We are a start-up that builds driving research equipment. Three university laboratories are waiting for their first machine, and we expect to sell ten a year. We need a driving simulator: a small car's cabin on a six-leg electric motion platform. Two adults sit in front, use real doors and feel braking, bends and bumps in their bodies.

It stands indoors on a concrete floor, in a fenced bay at 10 to 35 °C. Riders cross from the laboratory's own stairs. One person of 100 kg may stand at the edge, and may lean on a guard there with 300 N. Rider and operator must each be able to stop the machine. It will run for hours on most working days.

Our maker builds special machines. There is no money for moulds or casting patterns, and two fitters assemble each unit.

| Need | Target or limit |
|---|---|
| Riders and instruments | 250 kg |
| Surge and sway, each alone | ±250 mm |
| Heave alone | ±200 mm |
| Roll, pitch and yaw, each alone | ±12° |
| Heave speed | at least 0.3 m/s |
| Heave acceleration | at least 3 m/s² |
| Torque at the steering wheel, held | at least 8 N m |
| Height where riders step across, middle position | at most 1.8 m |
| Mass, empty | at most 2.1 t |
| Laboratory door, for every section | 2.5 m wide, 2.5 m high |
| Supply | 400 V three-phase, 32 A |
| Without mains | cabin down and level within 60 s |
| Parts and labour | at most €90,000 |

The designer's answer:

## What the moves ask of a leg

The lower joints stand in three pairs, 1,080 mm from the centre and 280 mm apart within a pair. The upper pairs lie between them, at 890 mm and 300 mm apart. With 1,320 mm between its joints, a leg leans 34.7° from upright, which gives it grip in surge and sway as well as in heave.

Heave of +200 mm is the hardest single move: √(751² + 1,286²) = 1,489 mm, or 169 mm longer. Surge asks 154 mm, pitch 153 mm and roll 150 mm. I take ±200 mm, which leaves room for mixed moves.

The moving load is about 1,200 kg with riders. Centred, it puts 1,200 × 9.81 / 6 / 0.822 = 2.4 kN on each leg. The worst tilted and shifted pose asks an estimated 5.7 kN at rest, legs included.

## Choices that fix the layout

| Question | Taken | Loser, and why |
|---|---|---|
| Motor place | beside the screw, on a belt | In line, with a coupling in the belt's place, it adds its 232 mm to the leg. The deck rises from 1,593 to 1,875 mm, over the limit. |
| Screw lead | 10 mm | 5 mm gives 0.19 m/s of heave. 20 mm gives 3.8 kN rated, under the 5.7 kN needed. |
| Cabin | body of a scrapped small MPV | A moulded cabin needs a mould, which ten a year and the cost limit do not allow. |
| Base | one welded T-frame | Three loose feet leave the fitters to set six joint positions on site. |
| Steering | direct-drive motor | A reducer adds play and friction that the driver feels. |

The body comes without engine and running gear and is cut behind the rear doors, which keeps the mass down. Floor frame, legs, deck and cabin bolt together, because the whole machine, 2.96 m high, would not pass the door.

## Thrust, speed and stopping

Each leg has a 3 kW servo motor of 14.3 N m rated and 43 N m peak, a 1:1 toothed belt and a 32 × 10 ball screw.

- Rated thrust: 2π × 14.3 × 0.85 / 0.010 = 7.6 kN, against 5.7 kN.
- Peak: I count on 22 kN.
- Speed: 2,000 rpm × 10 mm = 333 mm/s. At the top of heave this lifts the deck at 333 / 0.863 = 386 mm/s.
- Acceleration: the spinning parts hold 250 J at 333 mm/s, like 4,500 kg on the leg. At 3 m/s² near the top of heave they ask 4,500 × 3 × 0.863 = 11.7 kN and the cabin 1,200 × 12.8 / 6 / 0.863 = 3.0 kN, together 14.7 kN.
- Brake: 30 N m holds 2π × 30 / 0.010 = 19 kN, three times the worst load at rest.

Limit switches trip at ±202 mm and rubber buffers begin at ±220 mm. At 22 kN the drive needs 250 / 22,000 = 11 mm to stop the spinning parts. The other 7 of the 18 mm between are for the load's weight and the switch's delay, which is to be tested. If the drive fails there, brake and buffer stop the leg with an estimated 20 kN. The screw's bearings bear 40 kN.

## Joints that start straight

Each universal joint has four hardened 30 mm trunnions in sealed needle cups. I size it for 24 kN, a little over the peak thrust and the leg's weight. Two cups share this at 12 kN each and are rated for 27 kN each at rest.

The foot joints swing ±30° and the head joints ±40°. A level seat would use up 34.7° before any motion, so each outer yoke stands on a steel block sawn square to the leg.

The rod is not keyed. It spins in its bush as the pose asks, the joints take the screw's torque, and the controller corrects the small error in length.

## Floor frame, deck and boarding edge

At mid-stroke each leg's line of force meets the floor inside its foot plate, so the arms bend little. Twelve M20 anchors hold three feet. The drive cabinet sits on the frame between the legs, where the motor cables are short.

Above, six mitred tubes form a ring under joists and a 4 mm deck. The body is held by six M12 screws through steel sleeves, which keep joists and floor from being crushed.

Riders cross on a folded 6 mm step. A person of 1 kN at its outer edge puts 1 × 330 / 64 = 5.2 kN on four M10 screws, and 300 N on the guard adds 0.3 × 1,196 / 64 = 5.6 kN.

The guard is 1,100 mm high, because a hoop of 290 mm marks the edge but does not stop a fall. It runs along the outer edge, clear of the door's sweep, and round the rear end. A sheet panel serves as toe board and knee rail.

- Post: the whole 300 N on one bends it with 330 N m, or 125 MPa. S235 yields at 235 MPa.
- Foot: two M8 screws in line would bend a 50 mm wide foot with 407 MPa. With four screws in a square of 64 mm, the pulling pair takes 330 / 0.077 = 4.3 kN and the 90 mm foot sees 4,286 × 14.5 / 540 = 115 MPa.
- Tread: a rib under the posts holds it 29 mm from the screws. Spread over an estimated 135 mm, it sees 4,286 × 29 / 810 = 153 MPa.

## How each family is made

At ten machines a year every mechanical piece is sawn, cut by laser, folded, turned or milled from stock.

| Pieces | Material | Process and what it asks |
|---|---|---|
| Frame tubes, joists, joint seats | S355 | sawn, welded in jigs; seats drilled after welding |
| Feet, top plates, deck | S355 | laser; threads tapped from a jig |
| Step, guard, closing frame | S235 | laser, fold, saw |
| Yokes, centre blocks | C45 | milled; 18 of the 24 yokes are alike |
| Trunnions | 100Cr6 | turned, hardened, ground |
| Belt cases, motor plates | 6061-T6 | milled from plate |
| Housings, pistons, barrels, collars | 6061-T6 | turned; barrels from honed tube |
| Rods | C45 | turned from tube, ground, chromed |
| Cabinet, covers, body panels | DC01 | laser, fold |
| Cable blocks, console plate | acetal | laser |

Bought in: motors, drives, screws, bearings, belts, seals, seats, pedals, steering motor and switchgear.

## Cables and the stop circuit

Three cables leave each motor's cover, loop round the lower joint and run through glands between the arm's tubes to the cabinet. One black cable loops up to the cabin.

Stop buttons on cabinet, console and operator's desk share a circuit with the door sensors, the gate and the stairs' switches. When it opens, the drives brake at once. After 0.15 s the torque goes off and the brakes close.

## Putting it together and reaching it later

1. Weld and paint floor frame and deck.
2. Build each leg on the bench with both its joints. Flange screws beside the forks let it come off whole.
3. Anchor the floor frame, fit the cabinet and stand the legs on their seats.
4. Lower the deck on stands, dowel and screw it, then bolt on cabin and step.

The belt is gauged and changed through a hatch. Once its covers and plugs are off, the motor comes off by four nuts. The ball nut is greased through the barrel's breather hole.

## Verdict on every target

| Target | Verdict |
|---|---|
| 250 kg | To be tested: estimated 5.7 kN against 7.6 kN |
| Surge, sway ±250 mm | Met: at most 154 of 200 mm of stroke |
| Heave ±200 mm | Met: +236 and −254 mm |
| Tilt and yaw ±12° | Met: ±15° uses 191 mm of stroke |
| Heave 0.3 m/s | Met: 0.386 m/s at the top |
| Heave 3 m/s² | To be tested: 14.7 kN against 22 kN |
| Steering 8 N m | Met: 10 N m |
| Boarding height 1.8 m | Met: 1,593 mm. The screw brakes will lift the deck; 207 mm are left for this, but the brakes' length is not settled, so this holds only as drawn |
| Mass 2.1 t | To be weighed: 1,850 kg estimated |
| Door 2.5 × 2.5 m | Met: floor frame 2,220 mm, cabin 1,960 mm over its mirrors |
| 32 A | Not shown: 18 kW draws 26 A at a power factor of 1, but over 32 A below 0.81. The drives' power factor has to be worked out, and chokes added if it is too low; peaks to be tested |
| Hours a day, up to 35 °C | To be tested: a fan blows the cabinet's heat out. How warm drives and covered motors get, and how long ball screws, belts and bearings last, must be calculated first |
| Level within 60 s | To be tested: 30 s estimated from the rated poses |
| Edge and guard loads | To be tested: posts 125 MPa and tread an estimated 153 MPa, against 235 MPa; the step's sag is still unknown and must be calculated. Where the door sweeps, the edge stays open until the stairs' platform closes it |
| Rider's and operator's stop | Button on the console, socket for the one on the operator's desk; to be tested |
| €90,000 | Not costed: parts and labour must be priced before release. Served by the scrapped body, stock material and repeated yokes; the six screw brakes add to it |

What stays open, and what these choices ask of the users:

- The brake acts through the belt. If the belt breaks, that leg is no longer held. Before release the 30 N m brake must move from the motor to the screw, with a sensor that closes it when the belt breaks. Under the screw's pulley there is no room for it, so the leg grows longer; the leg's sums and the cost have to be worked out anew.
- If the controller or a drive is dead, lifting all six brakes at once could leave the cabin tilted by up to an estimated 19°. The desk therefore has a button for each leg's brake, which works while the lowering key is held, so that the operator can lower the longest legs first; this has to be tested.
- From a pose far outside the rated ones, in which a leg is in tension, the cabin may stay tilted until power returns. The controller therefore refuses every pose in which a leg would be in tension at rest; only a fault could still bring the cabin there. For that case the riders still need a way down without mains, to be found before the first machine is delivered.
- After a limit stop, the operator must hold a release key while the legs creep back.
- No guard can stand where the front door sweeps over the step. There the laboratory's stairs need a platform that closes the step's front end and its outer edge up to the guard, and a handrail of their own. Both have to be agreed with each laboratory before anyone rides.
- There is one step, on the driver's side. For the passenger's door the laboratory's stairs must reach up to the deck's edge. Sway alone moves that edge 250 mm outward, so the stairs on both sides must roll back before the cabin moves. Each laboratory must agree to both before anyone rides. Two switches for them come with the machine. In series with the gate's, they keep the stop circuit open until both stairs are back.

The screw brakes are not in the model yet: it still has the brakes on the motors and the shorter legs, and it lacks the belt sensors. The operator's desk with its buttons and the laboratory's stairs with their handrail, platform and switches are not drawn either.

design.py (build123d, millimetres) builds the pieces and their assembly, and ends with product, the parts list, where each made piece names the folder of its shop programs. Its other words: bodies: what moves as one, the first standing still; joins: how the copies of a body hold; joints: a tree, each at 0 in the pose drawn; stops: copies that meet at the end of a range; loops: pins that close a linkage; couples: gears, screws, belts and cables; cables: drawn only; order: each copy with the way it comes from, and how far; show: about six seconds of the product at work; stands: false if it is held, hung or bolted down; mounted: what a wall, door or bench holds; carries: the load of its use; yearly: how many are made in a year; spec: the ratings, loads, sizes and flows of such a product; drives: what moves each axis; tools: tool points with their payload. Part 1 of 4:

FILE: design.py
"""Driving simulator: a car body on a six-leg electric motion base. x points to the tail; the driver's side is -y."""

import functools
import math

from build123d import *


# ---------------------------------------------------------------- the hexapod
LOW_R, LOW_HALF = 1080, 140  # lower joints: a pair's distance from the centre, and half its spacing
TOP_R, TOP_HALF = 890, 150  # upper joints
STATIONS = (240, 0, 120)  # lower pairs; the upper pairs lie 60 degrees between them
LEG = 1320  # between the joint centres at mid-stroke
STROKE, SPARE = 400, 20  # the spare travel is the way in which a drive stops its leg from full speed
TRAVEL = STROKE / 2 + SPARE  # each way to the buffers
MOTOR_TURN = 45  # the motors point outward and up

# ---------------------------------------------------------------- threads
PITCH = {3: 0.5, 4: 0.7, 5: 0.8, 6: 1, 8: 1.25, 10: 1.5, 12: 1.75}
CORE = {3: 2.5, 4: 3.3, 5: 4.2, 6: 5, 8: 6.8, 10: 8.5, 12: 10.2}
CLEAR = {3: 3.4, 4: 4.5, 5: 5.5, 6: 6.6, 8: 9, 10: 11, 12: 13}
CBORE = {8: (14, 8.5), 10: (17, 10.5)}  # diameter, depth
FINE = 1.5  # pitch of the rod's, locknut's and glands' threads
DOWEL_D, DOWEL_L, DOWEL_HOLE, THIN_NUT = 8, 20, 11, 5
DOWEL_SLIP = 8.2  # a dowel is pressed into one piece and slips into the other, so that any yoke or case fits any place
SCREWS = {  # all that ride on a leg, a joint or the deck and have no lock nut go in with thread locker, which also seals those in the barrel's wall
    "Yoke screw": ("ISO4762", 10, 35), "Case yoke screw": ("ISO4762", 10, 40), "Rod yoke screw": ("ISO4762", 10, 30), "Trunnion screw": ("ISO4762", 10, 50),
    "Case screw": ("ISO4762", 8, 80), "Housing screw": ("ISO4762", 10, 30), "Pulley screw": ("ISO7380", 8, 20), "Motor pulley screw": ("ISO4762", 12, 25),
    "Ring screw": ("ISO4762", 8, 20), "Tip screw": ("ISO4762", 8, 20), "Nut screw": ("ISO4762", 8, 25), "Hatch screw": ("ISO7380", 5, 10),
    "Piston set screw": ("ISO4026", 6, 25), "Jack screw": ("ISO4026", 6, 20), "Barrel screw": ("ISO7380", 8, 25), "Collar screw": ("ISO10642", 6, 16),
    "Wiper screw": ("ISO7380", 6, 12), "Motor cover screw": ("ISO7380", 5, 10), "Switch box screw": ("ISO4762", 4, 40),
    "Rail screw": ("ISO7380", 4, 10), "Cover screw": ("ISO4762", 6, 55), "Lid screw": ("ISO7380", 5, 10), "Fan screw": ("ISO7380", 4, 12),
    "Tray screw": ("ISO4762", 8, 20), "Device screw": ("ISO4762", 5, 10), "Earth screw": ("ISO4762", 5, 8), "Bond screw": ("ISO4762", 5, 12), "Board screw": ("ISO4762", 3, 6),
    "Body screw": ("ISO4762", 12, 180), "Step screw": ("ISO4762", 10, 80), "Hoop screw": ("ISO7380", 8, 25), "Panel screw": ("ISO7380", 6, 8),
    "Floor screw": ("ISO4762", 8, 25), "Steering screw": ("ISO4762", 8, 16), "Wheel screw": ("ISO4762", 8, 25),
    "Arch screw": ("ISO7380", 5, 16), "Gateway screw": ("ISO7380", 5, 16), "Sensor screw": ("ISO7380", 5, 16),
}
SHEET_SCREW, SHEET_SCREW_L, SHEET_PILOT = 4.8, 16, 3.6  # self-tapping, for the donor's trim

# ---------------------------------------------------------------- universal joints
YOKE_W, YOKE_GAP, EAR = 64, 72, 22
YOKE_L = YOKE_GAP + 2 * EAR
YOKE_DEEP, YOKE_REACH, YOKE_ROOT = 64, 86, 10.5  # centre to the fork's floor and to the foot; radius in the fork
FLANGE_W, FLANGE_T = 104, YOKE_REACH - YOKE_DEEP
YOKE_BOLTS = [(x, y) for x in (-42, 42) for y in (-42, 42)]  # beside the fork, so that a leg goes on and comes off with both its joints whole
ROD_YOKE_BOLTS = [(x, y) for x in (-38, 38) for y in (-18, 18)]  # from under the rod plug's flange
YOKE_DOWELS, ROD_YOKE_DOWELS = [(0, -42), (0, 42)], [(-26, 0), (26, 0)]  # the flange's holes go through, so that the upper dowels are driven in once the deck lies on the legs
SEAT_TAP, ROD_YOKE_TAP = (10, 16, 20), (10, 18, 22)  # thread, its depth, the drill's depth
BLOCK_W, BLOCK_H, BLOCK_SEAT, BLOCK_TAP, BLOCK_CORNER = 70, 50, 17, 30.5, 8
PIN_D, CUP_D, CUP_L = 30, 37, 20  # sealed HK3020 needle cups
PIN_HEAD_D, PIN_HEAD_H, PIN_RELIEF, THRUST_T, END_PLAY = 52, 8, 2, 1.5, 0.1
PIN_CBORE, PIN_FILLET = 18, 0.8
PIN_L = YOKE_L / 2 + END_PLAY + THRUST_T - (BLOCK_W / 2 - BLOCK_SEAT)
PIN_FIT, CUP_SEAT = PIN_D - 0.02, CUP_D - 0.05  # the journal allows for what the cup closes in its seat
SEAT_L, SEAT_W, SEAT_H, SEAT_SHIFT = 120, 100, 46, 7  # upright bar, mitred for each outer yoke; its height under the yoke's middle, and its shift to the high side

# ---------------------------------------------------------------- legs; a size that ends in _S is measured up the leg from its lower joint
MOTOR_X, MOTOR_W, MOTOR_L, MOTOR_FLANGE = 176, 176, 232, 18  # the motor lifts off past the switch rail
MOTOR_PILOT, MOTOR_PCD, MOTOR_SHAFT, MOTOR_JOURNAL = 114.3, 200, 35, 42  # 180 frame servo flange
MOTOR_FLUTE = 56  # its corners are open from here outward, all along, for a socket on each nut
MOTOR_BOLTS = [(x * MOTOR_PCD / math.sqrt(8), y * MOTOR_PCD / math.sqrt(8)) for x in (-1, 1) for y in (-1, 1)]
TENSION = 3  # the motor slides so far each way
JACKS, JACK_Z = [(74, -78), (74, 78)], 9  # two screws in posts push the motor's flange outward: they set the belt and keep it set
JACK_D, JACK_H, JACK_STEM, JACK_STEM_L = 16, 18, 10, 18
TEE_L, TEE_W, TEE_H, TEE_SHANK = 26, 12, 8, 50
TEE_POCKET, TEE_CORNER, TEE_SUNK = (TEE_W + 2 * TENSION + 6, TEE_L + 0.6), 3, TEE_H + 0.5
CASE_H, CASE_FLOOR, CASE_WALL, CASE_CORNER, PLATE_T = 72, 18, 20, 12, 20
CASE_END = MOTOR_X + MOTOR_W / 2
CASE_RING = MOTOR_W / 2 - CASE_WALL / 2  # the middle of the wall
CASE_BOLTS = [(x, s * y) for x, y in ((-CASE_RING / math.sqrt(2), CASE_RING / math.sqrt(2)), (60, CASE_RING), (CASE_END - CASE_WALL / 2, 40)) for s in (-1, 1)]
CASE_DOWELS = [(20, -CASE_RING), (20, CASE_RING)]
HATCH_X, HATCH_L, HATCH_W, HATCH_LAP, HATCH_T, HATCH_TAP = 166, 132, 100, (12, 20), 2, (5, 11, 14)  # the belt is gauged and changed through the case's floor
HATCH_SCREWS = [(HATCH_X + x, y) for x in (-58, 58) for y in (-60, 60)]
PLATE_S = YOKE_REACH + CASE_H
MOTOR_S = PLATE_S + PLATE_T
BARREL_D, BARREL_WALL, BARREL_TOP_S = 150, 10, 950
BARREL_BORE = BARREL_D - 2 * BARREL_WALL
COLLAR_SEAT = 148
HOUSING_PILOT, HOUSING_PILOT_L, HOUSING_FLANGE, HOUSING_H, HOUSING_SHOULDER, HOUSING_THROAT = 80, 10, 12, 51.5, 8, 50
HOUSING_BOLT_R, RING_BOLT_R = 55, 45
O_RING_Z, O_RING_CORD, O_GROOVE_D, O_GROOVE_W = 42.5, 3.5, 124.5, 4.8
BEARING_D, BEARING_W, JOURNAL_D = 62, 15, 25  # 25TAC62 pair
SHOULDER_S = MOTOR_S + HOUSING_SHOULDER + 2 * BEARING_W
RING_D, RING_T, RING_LIP, RING_GAP = 120, 15, 9, 0.5  # the flange stays off the housing, so that the spigot clamps the bearings
RING_SPIGOT = MOTOR_S + HOUSING_H + RING_GAP - SHOULDER_S
BUFFER_D, BUFFER_BORE, BUFFER_T = 104, 56, 40  # 70 Shore A, about 1.2 kN a mm, with room to bulge both ways
BUFFER_S = SHOULDER_S + RING_SPIGOT + RING_T
COLLAR_D, COLLAR_H, COLLAR_SKIRT, COLLAR_SCREW_Z, COLLAR_SCREWS = 165, 115, 70, 50, range(30, 390, 60)
COLLAR_S = BARREL_TOP_S - COLLAR_H
BARREL_S = MOTOR_S + HOUSING_FLANGE
BARREL_L = COLLAR_S + COLLAR_SKIRT - BARREL_S
BARREL_SCREW_S, BARREL_SCREWS = 206, (60, 120, 240, 300)
CSK_D, CSK_SUNK = 13.44, 0.4  # ISO 10642 M6 head
BUSH_D, BUSH_L, BUSH_PLAY, WIPER_D, WIPER_H = 60, 30, 0.04, 60, 8  # the bush's bore is F7 and stays over size when pressed in
WIPER_PLATE_D, WIPER_PLATE_BORE, WIPER_PLATE_T, WIPER_SCREWS, WIPER_TAP = 110, 56, 2, [(-42, 0), (42, 0)], (6, 12, 16)
PISTON_S = BUFFER_S + BUFFER_T + TRAVEL
PISTON_L = COLLAR_S + COLLAR_SKIRT - BUFFER_T - TRAVEL - PISTON_S
NUT_D, NUT_L, NUT_FLANGE_D, NUT_FLANGE, NUT_PCD, NUT_BOLTS = 54, 90, 88, 16, 70, range(0, 360, 60)  # its flange and screws lie flush with the piston, so that the buffer is met by a full face
PISTON_D, PISTON_FLANGE, PISTON_BODY, PISTON_NECK, PISTON_FLOOR = 125.4, 37, 104, 100, 102
PISTON_PILOT = 15  # the rod is screwed home on the piston's floor with 150 N m
VENT_D, VENTS = 6, [(x, y) for x in (-40, 40) for y in (-40, 40)]  # air passes the piston
NIPPLE_Z, NIPPLE_TURN = 97, 180  # grease goes through the piston onto the screw, just above the nut; a vent opposite lets the rod breathe
BREATHER_D, BREATHER_L, BREATHER_S = 20, 6, PISTON_S - STROKE / 2 + NIPPLE_Z  # on a parked leg the nipple lies behind the breather
BREATHER_HEAD_D, BREATHER_HEAD_H, BREATHER_SEAT_D = 25, 3, 26
SLIDER_D, SLIDER_BORE, SLIDER_H, SLIDER_Z, SLIDER_SLIT = BARREL_BORE - 0.3, 124, 25, 6, 3  # the split guide ring in the piston's flange
MAGNET_D, MAGNET_T, MAGNET_Z = 120, 10, PISTON_FLOOR
MAGNET_S = PISTON_S + MAGNET_Z + MAGNET_T / 2
ROD_D, ROD_BORE, ROD_THREAD, PLUG_THREAD = 50, 38, 48, 40
ROD_FIT = ROD_D - 0.1
ROD_NOSE, ROD_THREAD_L, ROD_GROOVE, RELIEF = 5, 17, 7, 4
ROD_FLATS, ROD_FLATS_L, ROD_TAP = 46, 16, 30
PLUG_D, PLUG_H, PLUG_L = 104, 16, 49
JAM_D, JAM_H, JAM_GAP = 62, 12, 11  # DIN 1804: the plug is turned until the nipple faces the breather, and this nut is drawn against the rod with 150 N m
PLUG_S = LEG - YOKE_REACH - PLUG_H
JAM_S = PLUG_S - JAM_GAP - JAM_H
ROD_S = PISTON_S + PISTON_FLOOR
ROD_L = JAM_S - ROD_S
PISTON_SET_Z = PISTON_FLOOR + ROD_NOSE + ROD_THREAD_L + ROD_GROOVE / 2
SCREW_D, LEAD, SCREW_L, SCREW_END_D, SCREW_TIP = 32, 10, 620, 20, 12
LOCKNUT_D, LOCKNUT_H = 40, 15
GUIDE_D, GUIDE_H, GUIDE_VENT, GUIDE_VENTS = 37.7, 28, 3, [(-14, 0), (14, 0)]
BELT_PITCH, BELT_W, TEETH = 8, 30, 30  # HTD 8M
PULLEY_S, PULLEY_L, PULLEY_FLANGE, HUB_D, HUB_L = 118, 38, 2, 60, 10  # a slack belt passes flat under the screw's pulley
HUB_S, SHAFT_S = PULLEY_S + PULLEY_L + HUB_L, PULLEY_S + 2  # each shaft has a shoulder on its pulley's hub and ends inside it: an end screw and washer draw the pulley tight
SCREW_WASHER, MOTOR_WASHER, SCREW_END_TAP, MOTOR_END_TAP = (28, 9, 3), (44, 13.5, 4), (8, 19), (12, 28)  # DIN 440 washers; DIN 332 centre threads
SCREW_KEY, MOTOR_KEY, KEY_S = (6, 6, 32, 3.5), (10, 8, 32, 5), (SHAFT_S + HUB_S) / 2  # DIN 6885: width, height, length, depth in the shaft
COVER_W, COVER_L, COVER_T, COVER_S = 110, 390, 2, 20
SIDE_X, SIDE_OPEN, SIDE_T, SIDE_GAP = 20, 52, 2, 1  # the motor's black side covers begin at the barrel, and their tops leave its middle open
SIDE_TOP_S, SIDE_SCREW_X, EDGE_S = MOTOR_S + MOTOR_L + SIDE_GAP + SIDE_T, (40, 210), PLATE_S + PLATE_T / 2
SPACER_W, SPACER_H, SPACER_T, SPACER_S, GRIP = 100, 40, 20, (125, 390), 0.6
CABLE_D, SIGNAL_D, LEAD_D, SOCKET_S = 16, 9, 3, 316
LEG_CABLES = ((-26, CABLE_D), (26, SIGNAL_D), (12, SIGNAL_D))  # place across the cover, and diameter: power and brake, encoder, switches
MOTOR_SOCKETS = ((LEG_CABLES[0][0], 23), (LEG_CABLES[1][0], 17))  # M23 for power and M17 for the encoder: neither plug fits the other socket
SWITCH_BOX, SWITCH_BOX_S, SWITCH_PORTS, PORT_L, SWITCH_BOX_SCREWS = (30, 34, 36), 141, (-11, 0, 11), 25, (-5.5, 5.5)  # under the white cover
RAIL_W, RAIL_H, RAIL_S, RAIL_L, RAIL_FLOOR, RAIL_SLOT, RAIL_MOUTH, RAIL_LIP, RAIL_BEVEL = 20, 9, 400, 424, 2.5, 16, 7.8, 2, 1.5
RAIL_END, RAIL_TONGUE = (12, 22, 10), 6  # the black cap under the collar
RAIL_SCREW_S, SWITCH_L, SWITCH_W, SWITCH_EYE = (520, 750), 26, 9, 10  # a switch senses so far from its middle, toward its tip; the leads pass beside it
# Rotor, pulleys and screw hold 250 J at 333 mm/s. From the limit switch, which stays tripped until the magnet comes back, the drive stops them in 12 of the 18 to the buffer.
# If the drive fails there, brake and buffer stop the leg within 13 more, with 20 kN; the bearings bear 40 kN, and the collar's screws 58.
LIMIT = STROKE / 2 + 2
SWITCH_S = (MAGNET_S - LIMIT + SWITCH_EYE, MAGNET_S - SWITCH_EYE, MAGNET_S + LIMIT - SWITCH_EYE)  # lower limit, home, upper limit

# ---------------------------------------------------------------- floor frame
FOOT_T, BASE_TUBE, BASE_WALL, BASE_PLATE = 8, 80, 5, 12
BASE_H = FOOT_T + BASE_TUBE + BASE_PLATE
ARM_W, OVERHANG, CAP_T = 360, 10, 6
CROSS_X, CROSS_HALF, SPINE_END = -590, 1110, 1230
TUBE_Y = ARM_W / 2 - OVERHANG - BASE_TUBE / 2
SPINE_START = CROSS_X + ARM_W / 2
CROSS_TUBE_L = 2 * (CROSS_HALF - OVERHANG - CAP_T)
SPINE_TUBE_L = SPINE_END - CAP_T - SPINE_START
TIE_L, TIE_IN = 2 * TUBE_Y - BASE_TUBE, 110  # under the seats, so far from an arm's end
FOOT_L, FOOT_W, FOOT_IN, ANCHOR_D, ANCHORS = 460, 200, 140, 22, [(x, y) for x in (-205, 205) for y in (-60, 60)]  # M20 anchors
PLINTH_HALF, PLINTH_END, SKIRT_T = 315, 425, 3
GLAND_D, SIGNAL_GLAND_D, GLAND_THREAD, GLAND_R, GLAND_Y = 25, 16, 10, 790, 640
GLAND_LANES = (70, 40, 14)  # a leg's three cables enter so far from their arm's middle
WINDOWS = [(-555, -20, 100, 130), (370, -20, 70, 130)]  # cable ways into the cabinet: x, y, length, width

# ---------------------------------------------------------------- cabinet; places are given from the robot's centre
BOX_X, BOX_L, BOX_W, BOX_H, BOX_T, BOX_LIP = -100, 1040, 620, 325, 2, 28
LID_L, LID_W, LID_H = 1062, 642, 55
LID_SCREWS = [(BOX_X + x, y) for x in (-470, 470) for y in (-294, 294)]
STOP_AT, STOP_HOLE = (-550, -80), 22.3
LAMP_AT, LAMP_HOLE, LAMP_LEADS = (-585, 95), 12.2, 15
PILOT_LAMP_D = 12  # barrel's thread
PILOT_LAMP_HEAD = 14  # bezel diameter
PILOT_LAMP_HEADH = 2  # bezel height
PILOT_LAMP_LENS = 8  # lens diameter
PILOT_LAMP_DOME = 1.5  # lens stands above the bezel by
PILOT_LAMP_BARREL = 24  # barrel length behind the bezel
PILOT_LAMP_AF = 15  # nut across flats
PILOT_LAMP_NUT = 2.5  # nut thickness
PILOT_LAMP_PANEL = 2  # panel thickness that the nut is drawn for
PILOT_LAMP_WIRE = 1.5  # lead diameter, over the insulation
SOCKET_X, SOCKET_Z, SOCKET_D = (-490, -240), 65, 40  # mains inlet and data socket, on the near side
FAN_X, FAN_Z, FAN_W, FAN_T, FAN_PITCH = -550, 190, 120, 38, 105  # far side
VENT_X, VENT_Z, VENT_W, VENT_PITCH, VENT_L = 300, 150, 6, 9, 100
HOSE_X, HOSE_Z = 110, 250  # gland of the cabin's cable
TRAY_X, TRAY_L, TRAY_W, TRAY_T = -82, 804, 560, 8
TRAY_BOLTS = [(-470, -255), (-470, 255), (300, -115), (300, 25)]
EARTHS, STUD_L = [(-470, -150), (-455, -120), (HOSE_X, 45)], 12  # a screw each on the tray for the supply, the lid and the cabin
LID_EARTH, TAG_T, TOOTHED_T = EARTHS[1], 1, 0.6
LUG, LUG_T = 20, 4
DRIVE_Y, MIDDLE_Y, ROW_Y = 165, -45, -205  # the drives' row, the 24 V row and the mains row
DEVICES = {  # length, width, height, and the places on the tray
    "Servo drive": (80, 190, 185, [(-415 + 90 * k, DRIVE_Y) for k in range(6)]),
    "Cabin terminals": (60, 110, 50, [(HOSE_X, DRIVE_Y)]),
    "Braking resistor": (150, 190, 150, [(230, DRIVE_Y)]),
    "Main breaker": (54, 85, 75, [(-415, ROW_Y)]),
    "Mains filter": (70, 110, 150, [(-325, ROW_Y)]),
    "Contactor": (60, 80, 90, [(-230, ROW_Y), (-135, ROW_Y)]),
    "Drive breakers": (342, 85, 75, [(80, ROW_Y)]),
    "Control breaker": (54, 85, 75, [(285, ROW_Y)]),
    "Power supply": (140, 110, 90, [(-370, MIDDLE_Y)]),
    "Battery unit": (130, 110, 90, [(-225, MIDDLE_Y)]),
    "Lowering relay": (24, 80, 75, [(-135, MIDDLE_Y)]),
    "Safety relay": (45, 100, 90, [(-80, MIDDLE_Y)]),
    "Motion controller": (110, 110, 75, [(20, MIDDLE_Y)]),
    "Fuse terminals": (50, 80, 60, [(110, MIDDLE_Y)]),
}
BOARD_AT, BOARD_L, BOARD_W, BOARD_T, STANDOFF = (225, -55), 160, 80, 1.6, 10
BOARD_HOLES = [(x, y) for x in (-75, 0, 75) for y in (-35, 35)]
BOARD_SUPPLY, BOARD_INPUTS, BOARD_BRAKES, TERMINAL_H = (-56, -33), (36, -33), [(x, 33) for x in (-56, -36, -16, 16, 36, 56)], 10  # terminal blocks

# ---------------------------------------------------------------- upper frame, deck and step
FRAME_LONG, FRAME_SHORT = 620, 1030  # centre to the outside of the long and the short sides
FRAME_W, FRAME_H, FRAME_WALL = 100, 60, 4
CORNER_T, CORNER_IN = 10, 790
DECK_FRONT, DECK_REAR, DECK_HALF, DECK_T = -1050, 760, 880, 4
DECK_W, DECK_H, DECK_WALL = 50, 100, 4
DECK_L, DECK_X, JOIST_L = DECK_REAR - DECK_FRONT, (DECK_REAR + DECK_FRONT) / 2, 2 * (DECK_HALF - DECK_W)
JOIST_X = [DECK_FRONT + DECK_W / 2 + k * (DECK_L - DECK_W) / 4 for k in range(5)]
MOUNT_D, MOUNT_T, MOUNT_Y, POST_D, POST_WALL = 44, 10, 680, 20, 3.5  # the body is bolted through sleeves in every second joist
MOUNTS = [(x, s * MOUNT_Y) for x in JOIST_X[::2] for s in (-1, 1)]
HOSE_AT, DECK_EARTH, BODY_EARTH = (380, 640), (20, -50), (-400, -45)
STEP_X, STEP_L, STEP_W, STEP_H, STEP_T = 10, 920, 330, 100, 6
STEP_BOLTS, STEP_BOLT_DOWN, SLEEVE_D, SLEEVE_WALL = (-330, -90, 130, 350), 32, 18, 3
HOOP_X, HOOP_Y, HOOP_SPAN, HOOP_H, HOOP_TUBE, HOOP_WALL = 215, -1155, 390, 1100, 35, 2  # the guard on the outer edge, clear of the door's sweep
HOOP_REAR, WING_SPAN = HOOP_X + HOOP_SPAN / 2, 220  # its wing closes the step's rear end
HOOP_PANEL_Z, HOOP_PANEL_H = 10, 600  # toe board and knee rail in one
HOOP_FOOT_W, HOOP_FOOT_T, HOOP_BOLT = 90, 6, 32
HOOP_POSTS = [(HOOP_X - HOOP_SPAN / 2, HOOP_Y), (HOOP_REAR, HOOP_Y), (HOOP_REAR, HOOP_Y + WING_SPAN)]

# ---------------------------------------------------------------- cabin; heights from its underside
CAR = [  # x, half width; heights of shoulder and belt; roof rail's half width and height; crown; ridge on the doors and the scoop over it
    (-1900, 555, 250, 310, 420, 370, 390, 70, 0),  # nose
    (-1760, 690, 295, 370, 540, 440, 465, 70, 0),
    (-1600, 780, 350, 430, 620, 505, 535, 70, 0),
    (-1300, 812, 475, 545, 670, 620, 660, 70, 0),
    (-1080, 815, 508, 640, 680, 770, 805, 72, 0),
    (-760, 815, 530, 690, 635, 1000, 1040, 85, 20),
    (-520, 815, 548, 710, 598, 1145, 1190, 100, 22),
    (-240, 815, 575, 730, 572, 1232, 1272, 120, 22),
    (80, 815, 607, 760, 556, 1275, 1310, 148, 22),
    (700, 815, 665, 830, 548, 1325, 1345, 190, 22),
    (1160, 812, 700, 890, 545, 1338, 1352, 195, 0),
]
CAR_HALF, TAIL_X, BULKHEAD_X, CAR_WALL, SHUT = 815, CAR[-1][0], -1130, 50, 6
BAY_X, BAY_L, BAY_W = -1500, 600, 960  # the stripped engine bay is open below
FLOOR_PLATE, FLOOR_PLATE_T, FLOOR_PLATE_IN = (120, 80), 12, 22  # welded on the floor beside the sills, each with a sleeve through it; they take the body screws
CLOSING_T = 8  # a frame, welded to both skins at the cut, stiffens the body and takes the tail panel's screws
GLASS_IN, GLASS_T, PANEL_T = 12, 5, 2
HINGE_X, HINGE_Y, DOOR_R = -955, 822, 975
HINGE_Z, KNUCKLE_D, KNUCKLE_H, HINGE_PIN, ROLLER_X = (300, 560), 18, 20, 8, (150, 600)
FRONT_DOOR = [(HINGE_X, 60), (HINGE_X, 640), (-870, 765), (-620, 950), (-390, 1085), (-60, 1168), (60, 1180), (60, 60)]
REAR_DOOR = [(32, 60), (32, 760), (85, 1182), (600, 1235), (1045, 1245), (1090, 880), (1075, 640), (890, 520), (775, 330), (752, 125), (700, 60)]
FRONT_WINDOW = [(-660, 712), (-660, 862), (-560, 940), (-370, 1050), (-45, 1128), (-25, 755)]
QUARTER_LIGHT = [(-865, 700), (-715, 830), (-715, 708)]
REAR_WINDOW = [(205, 790), (178, 1148), (805, 1200), (818, 855)]
REAR_LIGHT = [(838, 858), (825, 1200), (1000, 1195), (1038, 884)]
WINDSCREEN = [(-1090, 600), (-760, 560), (-400, 500)]
ARCHES = {"Front": (-1285, 115, 310, 35), "Rear": (1215, 150, 385, 60)}  # centre x and z, radius, width of the flare
ARCH_Y, FLARE_Y, VALANCE = 808, 826, 75
ARCH_SCREWS = {"Front": [(-1550, 40), (-1020, 40), (-1450, 330), (-1120, 330)], "Rear": [(880, 40), (1120, 40), (930, 310), (1120, 470)]}
TAIL_VENTS, TAIL_VENT_L, TAIL_VENT_W = [(190, 440), (190, 505), (190, 570)], 290, 10
MIRROR_AT, MIRROR_DEEP, HANDLES = (-775, 895, 712), 80, {"Front": (-90, 608), "Rear": (890, 712)}
COLUMN_AT, COLUMN_RAKE = (-640, -370, 660), 22  # the wheel's rim stands 240 over the cushion
COLUMN_PLATE, COLUMN_T, COLUMN_PILOT, COLUMN_L, COLUMN_LEAD = 180, 5, 60, 170, (-35, 0, -215)  # the motor's lead comes through the bracket there
COLUMN_BOLTS, DASH_BOLTS = [[(x, y) for x in (-r, r) for y in (-r, r)] for r in (42, 75)]
BEAM_AT, BEAM_D, BRACKET_W, CHEEK = (-1010, 565), 50, 170, 20  # the donor's steel cross beam and column bracket, to whose nuts the steering plate is cut
DASH_HALF, DASH_Z, DASH_WALL = 640, 520, 10
CONSOLE_X, CONSOLE_L, CONSOLE_W, CONSOLE_Z, CONSOLE_WALL, CONSOLE_T = -170, 940, 180, 330, 20, 5  # a plate shuts the console over gateway and earths
CONSOLE_SCREWS = [(CONSOLE_X + x, y) for x in (-440, 440) for y in (-80, 80)]
CAB_STOP_AT = (-380, 0)  # on the console, free for the palm of either rider, 370 from the column
SENSOR_AT, SENSOR_W, SENSOR_H = (-30, 706), 40, 66  # it sees the steel of a front door only when this is in its full catch
SEAT_X, SEAT_Y, SEAT_BOLTS = -170, 370, [(x, y) for x in (-290, 420) for y in (-190, 190)]
PEDALS_AT, PEDAL_BOLTS, GATEWAY_AT, GATEWAY = (-930, -330), [(x, y) for x in (-110, 110) for y in (-125, 125)], (-520, 0), (120, 90, 45)
RIVET_NUTS, RIVET_NUT_HEAD = {5: (7, 12.5, 5.5), 8: (11, 17, 8)}, 0.6  # hole, length, threaded length; they give the donor's sheet its threads

# ---------------------------------------------------------------- worked out
UP, DOWN = (Align.CENTER, Align.CENTER, Align.MIN), (Align.CENTER, Align.CENTER, Align.MAX)
FLIP = Rot(180, 0, 0)


def polar(r, angle):
    return r * math.cos(math.radians(angle)), r * math.sin(math.radians(angle))


def spot(x, y, z, turn):
    return Vector(x, y, z).rotate(Axis.Z, turn)


LEAN = math.degrees(math.asin((spot(TOP_R, -TOP_HALF, 0, 60) - Vector(LOW_R, LOW_HALF)).length / LEG))
RISE = math.cos(math.radians(LEAN))
LOW_Z = BASE_H + SEAT_H + YOKE_REACH * RISE
TOP_Z = LOW_Z + LEG * RISE
FRAME_Z = TOP_Z + SEAT_H + YOKE_REACH * RISE
SEAT_TOP = Rot(-LEAN, 0, 0)
DECK_Z = FRAME_Z + CORNER_T + FRAME_H
DECK_TOP = DECK_Z + DECK_H + DECK_T
CAR_Z = DECK_TOP + MOUNT_T
SIDES = [(turn, side) for turn in STATIONS for side in (-1, 1)]
LOWER = [spot(LOW_R, side * LOW_HALF, LOW_Z, turn) for turn, side in SIDES]
UPPER = [spot(TOP_R, -side * TOP_HALF, TOP_Z, turn + 60 * side) for turn, side in SIDES]
FOOT_AT = [Plane(a, x_dir=(b - a).cross(Vector(0, 0, 1)), z_dir=b - a).location for a, b in zip(LOWER, UPPER)]
JOINT_AT = FOOT_AT + [at * Pos(0, 0, LEG) * FLIP for at in FOOT_AT]
LEG_AT = [at * Rot(0, 0, -90 + side * MOTOR_TURN) for at, (turn, side) in zip(FOOT_AT, SIDES)]
CASE_YOKE_BOLTS = [tuple(spot(x, y, 0, MOTOR_TURN))[:2] for x, y in YOKE_BOLTS]
CASE_YOKE_DOWELS = [tuple(spot(x, y, 0, s * MOTOR_TURN))[:2] for x, y in YOKE_DOWELS for s in (-1, 1)]  # one pair serves a left leg, the other a right one
HOUSING_BOLTS, RING_BOLTS = [[polar(r, a) for a in range(0, 360, 90)] for r in (HOUSING_BOLT_R, RING_BOLT_R)]
NUT_HOLES = [polar(NUT_PCD / 2, a) for a in NUT_BOLTS]
GLAND_SIZES = {GLAND_D: GLAND_LANES[:1], SIGNAL_GLAND_D: GLAND_LANES[1:]}
CROSS_GLANDS = {d: [(CROSS_X + side * lane, s * GLAND_Y) for s in (-1, 1) for side in (-1, 1) for lane in lanes] for d, lanes in GLAND_SIZES.items()}
SPINE_GLANDS = {d: [(GLAND_R, side * lane) for side in (-1, 1) for lane in lanes] for d, lanes in GLAND_SIZES.items()}
DEVICE_SCREWS = [(x, y + s * (w + LUG) / 2) for _, w, _, places in DEVICES.values() for x, y in places for s in (-1, 1)]
FAN_SCREWS = [(FAN_X + x * FAN_PITCH / 2, FAN_Z + z * FAN_PITCH / 2) for x in (-1, 1) for z in (-1, 1)]
HOOP_BOLTS = [(x + i * HOOP_BOLT, y + k * HOOP_BOLT) for x, y in HOOP_POSTS for i in (-1, 1) for k in (-1, 1)]
FRAME_LONG_L, FRAME_SHORT_L = [2 * (b - a / 2) / math.cos(math.radians(30)) for a, b in ((FRAME_LONG, FRAME_SHORT), (FRAME_SHORT, FRAME_LONG))]
COLUMN = Pos(*COLUMN_AT) * Rot(0, 90 - COLUMN_RAKE, 0)


def radial(r, z, turn):
    """A place on a round face, its z pointing outward."""
    return Rot(0, 0, turn) * Pos(r, 0, z) * Rot(0, 90, 0)


def top(points, z):
    return [Pos(x, y, z) for x, y in points]


def under(points, z):
    return [Pos(x, y, z) * FLIP for x, y in points]


# ---------------------------------------------------------------- features
def hole(d, depth):
    Cylinder(d / 2, depth, align=DOWN, mode=Mode.SUBTRACT)


def tapped(d, depth, drill=0):
    hole(d, depth)
    if drill:
        hole(CORE[d], drill)


def counterbored(d, through):
    hole(*CBORE[d])
    hole(CLEAR[d], through)


def lead_in(d, size=0.5):
    Cone(d / 2 - 1, d / 2 + 2 * size + 1, 2 * size + 2, mode=Mode.SUBTRACT)


def half_section(outside, inside=()):
    """The half section of a round piece, from (diameter, z) points that rise in z."""
    inside = inside or [(0, outside[0][1]), (0, outside[-1][1])]
    with BuildSketch(Plane.XZ) as half:
        Polygon(*[(d / 2, z) for d, z in [*outside, *inside[::-1]]], align=None)
    return half.sketch


def step(d, z0, z1, start=0, end=0):
    """One diameter of a profile, with a chamfer at either end; in a bore the chamfers are negative."""
    return [(d - 2 * start, z0)] * bool(start) + [(d, z0 + abs(start)), (d, z1 - abs(end))] + [(d - 2 * end, z1)] * bool(end)


def ring(d, bore, h):
    with BuildPart() as part:
        Cylinder(d / 2, h, align=UP)
        Cylinder(bore / 2, h, align=UP, mode=Mode.SUBTRACT)
    return part.part


def channel(plane, w, h, t, lip=0):
    """A folded U, w by h outside, open upward, with an inside radius of one thickness; lip turns its rims inward."""
    tall = h if lip else h + 4 * t
    with BuildSketch(plane) as section:
        with Locations((0, tall / 2)):
            RectangleRounded(w, tall, 2 * t)
            RectangleRounded(w - 2 * t, tall - 2 * t, t, mode=Mode.SUBTRACT)
        with Locations((0, h - 2 * t * bool(lip))):
            Rectangle(w - 2 * lip, 8 * t, align=(Align.CENTER, Align.MIN), mode=Mode.SUBTRACT)
    return section.sketch


def tray(length, w, h, t):
    """A sheet with its four sides folded down; its top lies at z = 0."""
    with BuildPart() as part:
        extrude(channel(Plane((0, 0, 0), (0, 1, 0), (-1, 0, 0)), w, h, t), length / 2 - 2 * t, both=True)
        extrude(channel(Plane((0, 0, 0), (1, 0, 0), (0, 1, 0)), length, h, t), w / 2 - 2 * t, both=True)
    return part.part


def box_tube(w, h, wall, length, start=0, end=0):
    """EN 10219 hollow section along x, w along y; length on its centre line; a mitre moves that end by tan x y."""
    with BuildPart() as tube:
        with BuildSketch(Plane.YZ):
            RectangleRounded(w, h, 2 * wall)
            RectangleRounded(w - 2 * wall, h - 2 * wall, wall, mode=Mode.SUBTRACT)
        extrude(amount=length / 2 + w, both=True)
        split(bisect_by=Plane((-length / 2, 0, 0), z_dir=(1, -math.tan(math.radians(start)), 0)))
        split(bisect_by=Plane((length / 2, 0, 0), z_dir=(-1, math.tan(math.radians(end)), 0)))
    return tube.part


# ---------------------------------------------------------------- universal joints
def fork(foot_w):
    with BuildPart() as yoke:
        with BuildSketch(Plane.YZ):
            Circle(YOKE_W / 2)
            Rectangle(YOKE_W, YOKE_REACH, align=(Align.CENTER, Align.MAX))
            with Locations((0, -YOKE_DEEP)):
                Rectangle(foot_w, FLANGE_T, align=(Align.CENTER, Align.MAX))
            Circle(CUP_SEAT / 2, mode=Mode.SUBTRACT)
        extrude(amount=YOKE_L / 2, both=True)
        with BuildSketch(Plane.XZ):
            RectangleRounded(YOKE_GAP, 2 * YOKE_DEEP, YOKE_ROOT)
        extrude(amount=YOKE_W, both=True, mode=Mode.SUBTRACT)
        with Locations(radial(YOKE_L / 2, 0, 0), radial(YOKE_L / 2, 0, 180)):
            lead_in(CUP_SEAT)
    return yoke.part


def make_yoke():
    with BuildPart() as yoke:
        add(fork(FLANGE_W))
        with Locations(*top(YOKE_BOLTS, -YOKE_DEEP)):
            hole(CLEAR[10], FLANGE_T)
        with Locations(*top(YOKE_DOWELS, -YOKE_DEEP)):
            hole(DOWEL_SLIP, FLANGE_T)
    return yoke.part


def make_rod_yoke():
    with BuildPart() as yoke:
        add(fork(YOKE_W))
        with Locations(*under(ROD_YOKE_BOLTS, -YOKE_REACH)):
            tapped(*ROD_YOKE_TAP)
        with Locations(*under(ROD_YOKE_DOWELS, -YOKE_REACH)):
            hole(DOWEL_SLIP, DOWEL_HOLE)
    return yoke.part


def make_cross_block():
    with BuildPart() as block:
        with BuildSketch():
            RectangleRounded(BLOCK_W, BLOCK_W, BLOCK_CORNER)
        extrude(amount=BLOCK_H / 2, both=True)
        with Locations(*[radial(BLOCK_W / 2, 0, a) for a in range(0, 360, 90)]):
            hole(PIN_D, BLOCK_SEAT)
            lead_in(PIN_D)
            tapped(10, BLOCK_TAP, BLOCK_W / 2 + CORE[10] / 2)
    return block.part


def trunnion_profile(journal=PIN_FIT):
    floor = PIN_HEAD_H - CBORE[10][1]
    return (step(journal, -PIN_L, 0, 1 + (journal - PIN_FIT) / 2) + step(PIN_HEAD_D, 0, PIN_HEAD_H, 0, 1),
            step(CLEAR[10], -PIN_L, floor) + step(PIN_CBORE, floor, PIN_HEAD_H))


def make_trunnion():
    with BuildPart() as pin:
        revolve(half_section(*trunnion_profile()), Axis.Z)
        fillet(pin.edges().filter_by(GeomType.CIRCLE).filter_by(lambda edge: abs(edge.radius - PIN_CBORE / 2) < 0.01).sort_by(Axis.Z)[0], PIN_FILLET)
        with BuildSketch(Plane.XZ):
            with Locations((PIN_D / 2 + PIN_RELIEF, -PIN_RELIEF / 2)):
                SlotOverall(3 * PIN_RELIEF, PIN_RELIEF)
        revolve(axis=Axis.Z, mode=Mode.SUBTRACT)
    return pin.part


def make_joint_seat():
    with BuildPart() as seat:
        with Locations((0, -SEAT_SHIFT, -SEAT_H)):
            Box(SEAT_L, SEAT_W, 3 * SEAT_H, align=UP)
        split(bisect_by=Plane(SEAT_TOP), keep=Keep.BOTTOM)
        with Locations(SEAT_TOP):
            with Locations(*YOKE_BOLTS):
                tapped(*SEAT_TAP)
            with Locations(*YOKE_DOWELS):
                hole(DOWEL_D, DOWEL_HOLE)
    return seat.part


# ---------------------------------------------------------------- legs
def case_outline(inset=0):
    """Round about the barrel, square under the motor."""
    with BuildSketch() as outline:
        Rectangle(CASE_END - inset, MOTOR_W - 2 * inset, align=(Align.MIN, Align.CENTER))
        fillet(outline.vertices().group_by(Axis.X)[-1], CASE_CORNER)
        Circle(MOTOR_W / 2 - inset)
    return outline.sketch


def hatch_outline(laps=(0, 0)):
    with BuildSketch() as outline:
        with Locations((HATCH_X, 0)):
            RectangleRounded(HATCH_L + 2 * laps[0], HATCH_W + 2 * laps[1], CASE_CORNER)
    return outline.sketch


def make_hatch():
    with BuildPart() as hatch:
        extrude(hatch_outline(HATCH_LAP), HATCH_T)
        with Locations(*top(HATCH_SCREWS, HATCH_T)):
            hole(CLEAR[5], HATCH_T)
    return hatch.part


def make_belt_case():
    with BuildPart() as case:
        extrude(case_outline(), CASE_H)
        extrude(Pos(0, 0, CASE_FLOOR) * case_outline(CASE_WALL), CASE_H, mode=Mode.SUBTRACT)
        extrude(hatch_outline(), CASE_FLOOR, mode=Mode.SUBTRACT)
        with Locations(*under(HATCH_SCREWS, 0)):
            tapped(*HATCH_TAP)
        with Locations(*under(CASE_BOLTS, 0)):
            counterbored(8, CASE_H)
        with Locations(*under(CASE_YOKE_BOLTS, 0)):
            tapped(10, CASE_FLOOR)
        with Locations(*under(CASE_YOKE_DOWELS, 0)):
            hole(DOWEL_D, DOWEL_HOLE)
        with Locations(*top(CASE_DOWELS, CASE_H)):
            hole(DOWEL_SLIP, DOWEL_HOLE)
        with Locations(radial(CASE_END, SPACER_S[0] - YOKE_REACH, 0)):
            tapped(6, CASE_WALL)
    return case.part


SIDE_SCREWS = [Pos(x, s * MOTOR_W / 2, EDGE_S) * Rot(-90 * s, 0, 0) for s in (-1, 1) for x in SIDE_SCREW_X]
BOX_SCREWS = [Pos(0, y, 0) * radial(CASE_END, EDGE_S, 0) for y in SWITCH_BOX_SCREWS]
EDGE_TAPS = [((5, 11, 14), [Pos(0, 0, -PLATE_S) * at for at in SIDE_SCREWS]), ((4, 12, 15), [Pos(0, 0, -PLATE_S) * at for at in BOX_SCREWS])]


def make_motor_plate():
    with BuildPart() as plate:
        extrude(case_outline(), PLATE_T)
        with BuildSketch():
            Circle(HOUSING_PILOT / 2)
            with Locations((MOTOR_X, 0)):
                SlotCenterToCenter(2 * TENSION, MOTOR_PILOT + 0.2)
                with Locations(*MOTOR_BOLTS):
                    SlotCenterToCenter(2 * TENSION, CLEAR[12])
        extrude(amount=PLATE_T, mode=Mode.SUBTRACT)
        with BuildSketch():
            with Locations(*[(MOTOR_X + x, y) for x, y in MOTOR_BOLTS]):
                RectangleRounded(*TEE_POCKET, TEE_CORNER)
        extrude(amount=TEE_SUNK, mode=Mode.SUBTRACT)
        with Locations(*under(HOUSING_BOLTS, 0)):
            counterbored(10, PLATE_T)
        with Locations(*under(CASE_BOLTS, 0)):
            tapped(8, PLATE_T)
        with Locations(*under(CASE_DOWELS, 0)):
            hole(DOWEL_D, DOWEL_HOLE)
        with Locations(*under(JACKS, 0)):
            hole(JACK_STEM, PLATE_T)
        for tap, places in EDGE_TAPS:
            with Locations(*places):
                tapped(*tap)
    return plate.part


def jack_profile():
    return step(JACK_STEM + 0.04, -JACK_STEM_L, 0, 1) + step(JACK_D, 0, JACK_H, 0, 1)


def make_jack_post():
    with BuildPart() as post:
        revolve(half_section(jack_profile()), Axis.Z)
        with Locations(radial(JACK_D / 2, JACK_Z, 0)):
            tapped(6, JACK_D)
    return post.part


def motor_cover(side):
    with BuildPart() as cover:
        extrude(channel(Plane((SIDE_X, 0, SIDE_TOP_S), (0, -1, 0), (1, 0, 0)), MOTOR_W + 2 * SIDE_T, SIDE_TOP_S - YOKE_REACH, SIDE_T), CASE_END - SIDE_X)
        split(bisect_by=Plane((0, side * SIDE_OPEN, 0), z_dir=(0, side, 0)))
        Cylinder(BARREL_D / 2 + SIDE_GAP, SIDE_TOP_S, align=UP, mode=Mode.SUBTRACT)
        with Locations(*[at * Pos(0, 0, SIDE_T) for at in SIDE_SCREWS]):
            hole(CLEAR[5], SIDE_T)
    return cover.part


def make_left_motor_cover():
    return motor_cover(-1)


def make_right_motor_cover():
    return motor_cover(1)


HOUSING_TAPS = {"plate": (10, 23, 27), "ring": (8, 16, 20), "barrel": (8, 18, 22)}  # thread, its depth, the drill's depth
NUT_TAP = (8, 20, 24)
SPIGOT_D = BARREL_BORE - 0.2


def housing_profile():
    return (step(HOUSING_PILOT - 0.04, -HOUSING_PILOT_L, 0, 1) + step(BARREL_D, 0, HOUSING_FLANGE) + step(SPIGOT_D, HOUSING_FLANGE, HOUSING_H, 0, 1),
            step(HOUSING_THROAT, -HOUSING_PILOT_L, HOUSING_SHOULDER) + step(BEARING_D, HOUSING_SHOULDER, HOUSING_H, 0, -1))


def groove(d, z, w):
    return half_section(step(BARREL_D, z, z + w), step(d, z, z + w))


def make_bearing_housing():
    with BuildPart() as housing:
        revolve(half_section(*housing_profile()), Axis.Z)
        revolve(groove(O_GROOVE_D, O_RING_Z - O_GROOVE_W / 2, O_GROOVE_W), Axis.Z, mode=Mode.SUBTRACT)
        with Locations(*under(HOUSING_BOLTS, 0)):
            tapped(*HOUSING_TAPS["plate"])
        with Locations(*top(RING_BOLTS, HOUSING_H)):
            tapped(*HOUSING_TAPS["ring"])
        with Locations(*[radial(SPIGOT_D / 2, BARREL_SCREW_S - MOTOR_S, a) for a in BARREL_SCREWS]):
            tapped(*HOUSING_TAPS["barrel"])
    return housing.part


def ring_profile():
    high = RING_SPIGOT + RING_T
    return (step(BEARING_D - 0.1, 0, RING_SPIGOT, 1) + step(RING_D, RING_SPIGOT, high, 0, 1),
            step(HOUSING_THROAT, 0, high - RING_LIP) + step(SCREW_D + 1, high - RING_LIP, high))


def make_bearing_ring():
    with BuildPart() as clamp:
        revolve(half_section(*ring_profile()), Axis.Z)
        with Locations(*top(RING_BOLTS, RING_SPIGOT + RING_T)):
            counterbored(8, RING_T)
    return clamp.part


def make_buffer():
    return ring(BUFFER_D, BUFFER_BORE, BUFFER_T)


def piston_profile():
    nut, pilot = NUT_L + 2, PISTON_L - PISTON_PILOT
    return (step(PISTON_D, 0, PISTON_FLANGE, 1, 1.5) + step(PISTON_BODY, PISTON_FLANGE, MAGNET_Z) + step(PISTON_NECK, MAGNET_Z, PISTON_L, 0, 1),
            step(NUT_FLANGE_D + 1, 0, NUT_FLANGE) + step(NUT_D + 0.04, NUT_FLANGE, nut, -1) + step(ROD_BORE + 0.5, nut, PISTON_FLOOR, -1)
            + step(ROD_THREAD - FINE, PISTON_FLOOR, PISTON_FLOOR + RELIEF) + step(ROD_THREAD, PISTON_FLOOR + RELIEF, pilot) + step(ROD_D, pilot, PISTON_L, 0, -1))


SLIDER_GROOVE, PISTON_WALL, NIPPLE_TAP = SLIDER_H + 0.2, (PISTON_BODY - ROD_BORE) / 2 + 1, 9


def make_piston():
    with BuildPart() as piston:
        revolve(half_section(*piston_profile()), Axis.Z)
        revolve(groove(SLIDER_BORE, SLIDER_Z, SLIDER_GROOVE), Axis.Z, mode=Mode.SUBTRACT)
        with Locations(*under(NUT_HOLES, NUT_FLANGE)):
            tapped(*NUT_TAP)
        with Locations(*under(VENTS, 0)):
            hole(VENT_D, PISTON_FLANGE)
        with Locations(radial(PISTON_BODY / 2, NIPPLE_Z, 0)):
            hole(VENT_D, PISTON_WALL)
        with Locations(radial(PISTON_BODY / 2, NIPPLE_Z, NIPPLE_TURN)):
            tapped(6, NIPPLE_TAP, PISTON_WALL)
        with Locations(radial(PISTON_NECK / 2, PISTON_SET_Z, 0)):
            tapped(6, (PISTON_NECK - ROD_THREAD) / 2 + 1)
    return piston.part


ROD_ROOT = ROD_THREAD - 1.6 * FINE


def rod_profile(d=ROD_FIT):
    end, mouth = ROD_NOSE + ROD_THREAD_L, ROD_L - ROD_TAP
    stock = (d - ROD_FIT) / 2
    return (step(ROD_ROOT, 0, ROD_NOSE, 0.5) + step(ROD_THREAD, ROD_NOSE, end) + step(ROD_ROOT, end, end + ROD_GROOVE) + step(d, end + ROD_GROOVE, ROD_L, 0.5 + stock, 1 + stock),
            step(ROD_BORE, 0, mouth - RELIEF, -1) + step(PLUG_THREAD - FINE, mouth - RELIEF, mouth) + step(PLUG_THREAD, mouth, ROD_L))


def make_rod():
    with BuildPart() as rod:
        revolve(half_section(*rod_profile()), Axis.Z)
        with Locations(radial(ROD_FLATS / 2, ROD_L, 0), radial(ROD_FLATS / 2, ROD_L, 180)):
            Box(2 * ROD_FLATS_L, ROD_D, ROD_D, align=UP, mode=Mode.SUBTRACT)
    return rod.part


def plug_profile():
    return step(PLUG_THREAD, -PLUG_L, -RELIEF, 1) + step(PLUG_THREAD - 1.6 * FINE, -RELIEF, 0) + step(PLUG_D, 0, PLUG_H, 1, 0.5)


def make_rod_plug():
    with BuildPart() as plug:
        revolve(half_section(plug_profile()), Axis.Z)
        with Locations(*top(ROD_YOKE_BOLTS, PLUG_H)):
            hole(CLEAR[10], PLUG_H)
        with Locations(*top(ROD_YOKE_DOWELS, PLUG_H)):
            hole(DOWEL_D, DOWEL_HOLE)
    return plug.part


def guide_profile():
    floor = GUIDE_H - CBORE[8][1]
    return (step(GUIDE_D, 0, GUIDE_H, 1, 2), step(SCREW_END_D + 0.04, 0, SCREW_TIP, -0.5) + step(CLEAR[8], SCREW_TIP, floor) + step(CBORE[8][0], floor, GUIDE_H))


def make_tip_guide():
    with BuildPart() as guide:
        revolve(half_section(*guide_profile()), Axis.Z)
        with Locations(*top(GUIDE_VENTS, GUIDE_H)):
            hole(GUIDE_VENT, GUIDE_H)
    return guide.part


def barrel_profile():
    seat = BARREL_L - COLLAR_SKIRT - 1
    return step(BARREL_D, 0, seat) + step(COLLAR_SEAT - 0.05, seat, BARREL_L, 0, 1), step(BARREL_BORE, 0, BARREL_L, -2)


def make_barrel():
    with BuildPart() as barrel:
        revolve(half_section(*barrel_profile()), Axis.Z)
        with Locations(*[radial(BARREL_D / 2, BARREL_SCREW_S - BARREL_S, a) for a in BARREL_SCREWS]):
            hole(CLEAR[8], BARREL_WALL + 1)
        with Locations(*[radial(BARREL_D / 2, COLLAR_S + COLLAR_SCREW_Z - BARREL_S, a) for a in COLLAR_SCREWS]):
            tapped(6, BARREL_WALL + 1)
        with Locations(radial(BARREL_D / 2, BREATHER_S - BARREL_S, NIPPLE_TURN)):
            hole(BREATHER_SEAT_D, BREATHER_HEAD_H)
            tapped(BREATHER_D, BARREL_WALL + 2)
        with Locations(*[radial(BARREL_D / 2, s - BARREL_S, 0) for s in RAIL_SCREW_S]):
            tapped(4, BARREL_WALL + 1)
    return barrel.part

def collar_profile():
    lip, mouth = COLLAR_SKIRT + BUSH_L, COLLAR_H - WIPER_H
    return (step(COLLAR_D, 0, COLLAR_H, 1, 3),
            step(COLLAR_SEAT, 0, COLLAR_SKIRT, -1) + step(BUSH_D, COLLAR_SKIRT, lip, -1) + step(ROD_D + 2, lip, mouth) + step(WIPER_D, mouth, COLLAR_H, 0, -0.5))


def make_collar():
    with BuildPart() as collar:
        revolve(half_section(*collar_profile()), Axis.Z)
        with Locations(*[radial(COLLAR_D / 2, COLLAR_SCREW_Z, a) for a in COLLAR_SCREWS]):
            hole(CLEAR[6], BARREL_WALL)
            lead_in(CLEAR[6], (CSK_D - CLEAR[6]) / 2 + CSK_SUNK)
        with Locations(*top(WIPER_SCREWS, COLLAR_H)):
            tapped(*WIPER_TAP)
    return collar.part


def make_wiper_plate():
    with BuildPart() as plate:
        add(ring(WIPER_PLATE_D, WIPER_PLATE_BORE, WIPER_PLATE_T))
        with Locations(*top(WIPER_SCREWS, WIPER_PLATE_T)):
            hole(CLEAR[6], WIPER_PLATE_T)
    return plate.part


def rail_outline():
    lip = RAIL_H - RAIL_LIP
    half = [(0, RAIL_W / 2), (RAIL_H - RAIL_BEVEL, RAIL_W / 2), (RAIL_H, RAIL_W / 2 - RAIL_BEVEL), (RAIL_H, RAIL_MOUTH / 2), (lip, RAIL_MOUTH / 2), (lip, RAIL_SLOT / 2), (RAIL_FLOOR, RAIL_SLOT / 2)]
    return [(x, -y) for x, y in half] + half[::-1]


def make_switch_rail():
    with BuildPart() as rail:
        with BuildSketch():
            Polygon(*rail_outline(), align=None)
        extrude(amount=RAIL_L)
        with Locations(*[radial(RAIL_FLOOR, s - RAIL_S, 0) for s in RAIL_SCREW_S]):
            hole(CLEAR[4], RAIL_FLOOR)
    return rail.part


COVER_H = SPACER_H + COVER_T - 1


def make_cable_cover():
    with BuildPart() as cover:
        extrude(channel(Plane.YZ, COVER_W, COVER_H, COVER_T), COVER_L)
        with Locations(*[(s - COVER_S, 0, COVER_T) for s in SPACER_S]):
            hole(CLEAR[6], COVER_T)
    return cover.part


def make_cable_block():
    with BuildPart() as block:
        with BuildSketch():
            RectangleRounded(SPACER_H, SPACER_W, 3)
            for y, d in LEG_CABLES:
                with Locations((0, y)):
                    Circle((d - GRIP) / 2, mode=Mode.SUBTRACT)
            split(bisect_by=Plane.YZ)
        extrude(amount=SPACER_T)
        with Locations(radial(SPACER_H / 2, SPACER_T / 2, 0)):
            hole(CLEAR[6], SPACER_H)
    return block.part


# ---------------------------------------------------------------- floor frame
def make_cross_tube():
    return box_tube(BASE_TUBE, BASE_TUBE, BASE_WALL, CROSS_TUBE_L)


def make_spine_tube():
    return box_tube(BASE_TUBE, BASE_TUBE, BASE_WALL, SPINE_TUBE_L)


def make_tie_tube():
    return box_tube(BASE_TUBE, BASE_TUBE, BASE_WALL, TIE_L)


def make_end_cap():
    with BuildPart() as cap:
        with BuildSketch():
            RectangleRounded(ARM_W - 2 * OVERHANG, BASE_TUBE, 2 * BASE_WALL)
            with Locations((-TUBE_Y, 0), (TUBE_Y, 0)):
                Circle(CAP_T / 2, mode=Mode.SUBTRACT)  # vents the tubes for welding
        extrude(amount=CAP_T)
    return cap.part


def make_foot():
    with BuildPart() as foot:
        with BuildSketch():
            RectangleRounded(FOOT_L, FOOT_W, 15)
            with Locations(*ANCHORS):
                Circle(ANCHOR_D / 2, mode=Mode.SUBTRACT)
        extrude(amount=FOOT_T)
    return foot.part


def window(x, y, length, w):
    with Locations((x, y)):
        RectangleRounded(length, w, 20, mode=Mode.SUBTRACT)


def make_cross_plate():
    with BuildPart() as plate:
        with BuildSketch():
            with Locations((CROSS_X, 0)):
                RectangleRounded(ARM_W, 2 * CROSS_HALF, 15)
            window(*WINDOWS[0])
        extrude(amount=BASE_PLATE)
        for d, places in CROSS_GLANDS.items():
            with Locations(*top(places, BASE_PLATE)):
                hole(d, BASE_PLATE)
        with Locations(*top(TRAY_BOLTS[:2], BASE_PLATE)):
            tapped(8, BASE_PLATE)
    return plate.part


def make_spine_plate():
    with BuildPart() as plate:
        with BuildSketch() as outline:
            with Locations((SPINE_START, 0)):
                Rectangle(SPINE_END - SPINE_START, ARM_W, align=(Align.MIN, Align.CENTER))
                Rectangle(PLINTH_END - SPINE_START, 2 * PLINTH_HALF, align=(Align.MIN, Align.CENTER))
            fillet(outline.vertices().filter_by_position(Axis.X, 0, SPINE_END + 1), 15)
            window(*WINDOWS[1])
        extrude(amount=BASE_PLATE)
        for d, places in SPINE_GLANDS.items():
            with Locations(*top(places, BASE_PLATE)):
                hole(d, BASE_PLATE)
        with Locations(*top(TRAY_BOLTS[2:], BASE_PLATE)):
            tapped(8, BASE_PLATE)
    return plate.part


SKIRT_L, SKIRT_W = PLINTH_END - SPINE_START, PLINTH_HALF - ARM_W / 2


def make_skirt():
    with BuildPart() as skirt:
        extrude(channel(Plane.XZ, 2 * SKIRT_L, SKIRT_W, SKIRT_T), BASE_TUBE / 2, both=True)
        split(bisect_by=Plane.YZ)
    return skirt.part


# ---------------------------------------------------------------- cabinet
def wall_openings(side):
    """Round holes (x, z, d) and upright slots (x, z, length) in the near (-1) or the far (1) wall."""
    if side < 0:
        return [(x, SOCKET_Z, SOCKET_D + 0.4) for x in SOCKET_X], []
    grille = [(FAN_X + k * VENT_PITCH, FAN_Z, 2 * math.sqrt((FAN_W / 2 - 4) ** 2 - (k * VENT_PITCH) ** 2)) for k in range(-5, 6)]
    return [(HOSE_X, HOSE_Z, GLAND_D + 0.3)] + [(x, z, CLEAR[4]) for x, z in FAN_SCREWS], grille + [(VENT_X + k * VENT_PITCH, VENT_Z, VENT_L) for k in range(-8, 9)]


CLINCH_D = 6.4


def make_cabinet_shell():
    with BuildPart() as shell:
        extrude(channel(Plane.YZ.offset(BOX_X), BOX_W, BOX_H, BOX_T, BOX_LIP), BOX_L / 2, both=True)
        for side in (-1, 1):
            holes, slots = wall_openings(side)
            with BuildSketch(Plane.XZ.offset(-side * BOX_W / 2)):
                for x, z, d in holes:
                    with Locations((x, z)):
                        Circle(d / 2)
                for x, z, length in slots:
                    with Locations((x, z)):
                        SlotOverall(length, VENT_W, rotation=90)
            extrude(amount=2 * BOX_T, both=True, mode=Mode.SUBTRACT)
        with BuildSketch():
            for x, y, length, w in WINDOWS:
                with Locations((x, y)):
                    RectangleRounded(length, w, 20)
        extrude(amount=BOX_T, mode=Mode.SUBTRACT)
        with Locations(*top(TRAY_BOLTS, BOX_T)):
            hole(CLEAR[8], BOX_T)
        with Locations(*top(LID_SCREWS, BOX_H)):
            hole(CLINCH_D, BOX_T)
    return shell.part


def make_cabinet_end():
    with BuildPart() as end:
        with BuildSketch():
            RectangleRounded(BOX_W - 2 * BOX_T, BOX_H - 2 * BOX_T, 2 * BOX_T)
        extrude(amount=BOX_T)
    return end.part


def make_lid():
    with BuildPart() as lid:
        with Locations((BOX_X, 0)):
            add(tray(LID_L, LID_W, LID_H, BOX_T))
        with Locations(*LID_SCREWS):
            hole(CLEAR[5], BOX_T)
        with Locations(STOP_AT):
            hole(STOP_HOLE, BOX_T)
        with Locations(LAMP_AT):
            hole(LAMP_HOLE, BOX_T)
        with Locations(LID_EARTH):
            hole(5, BOX_T)
    return lid.part
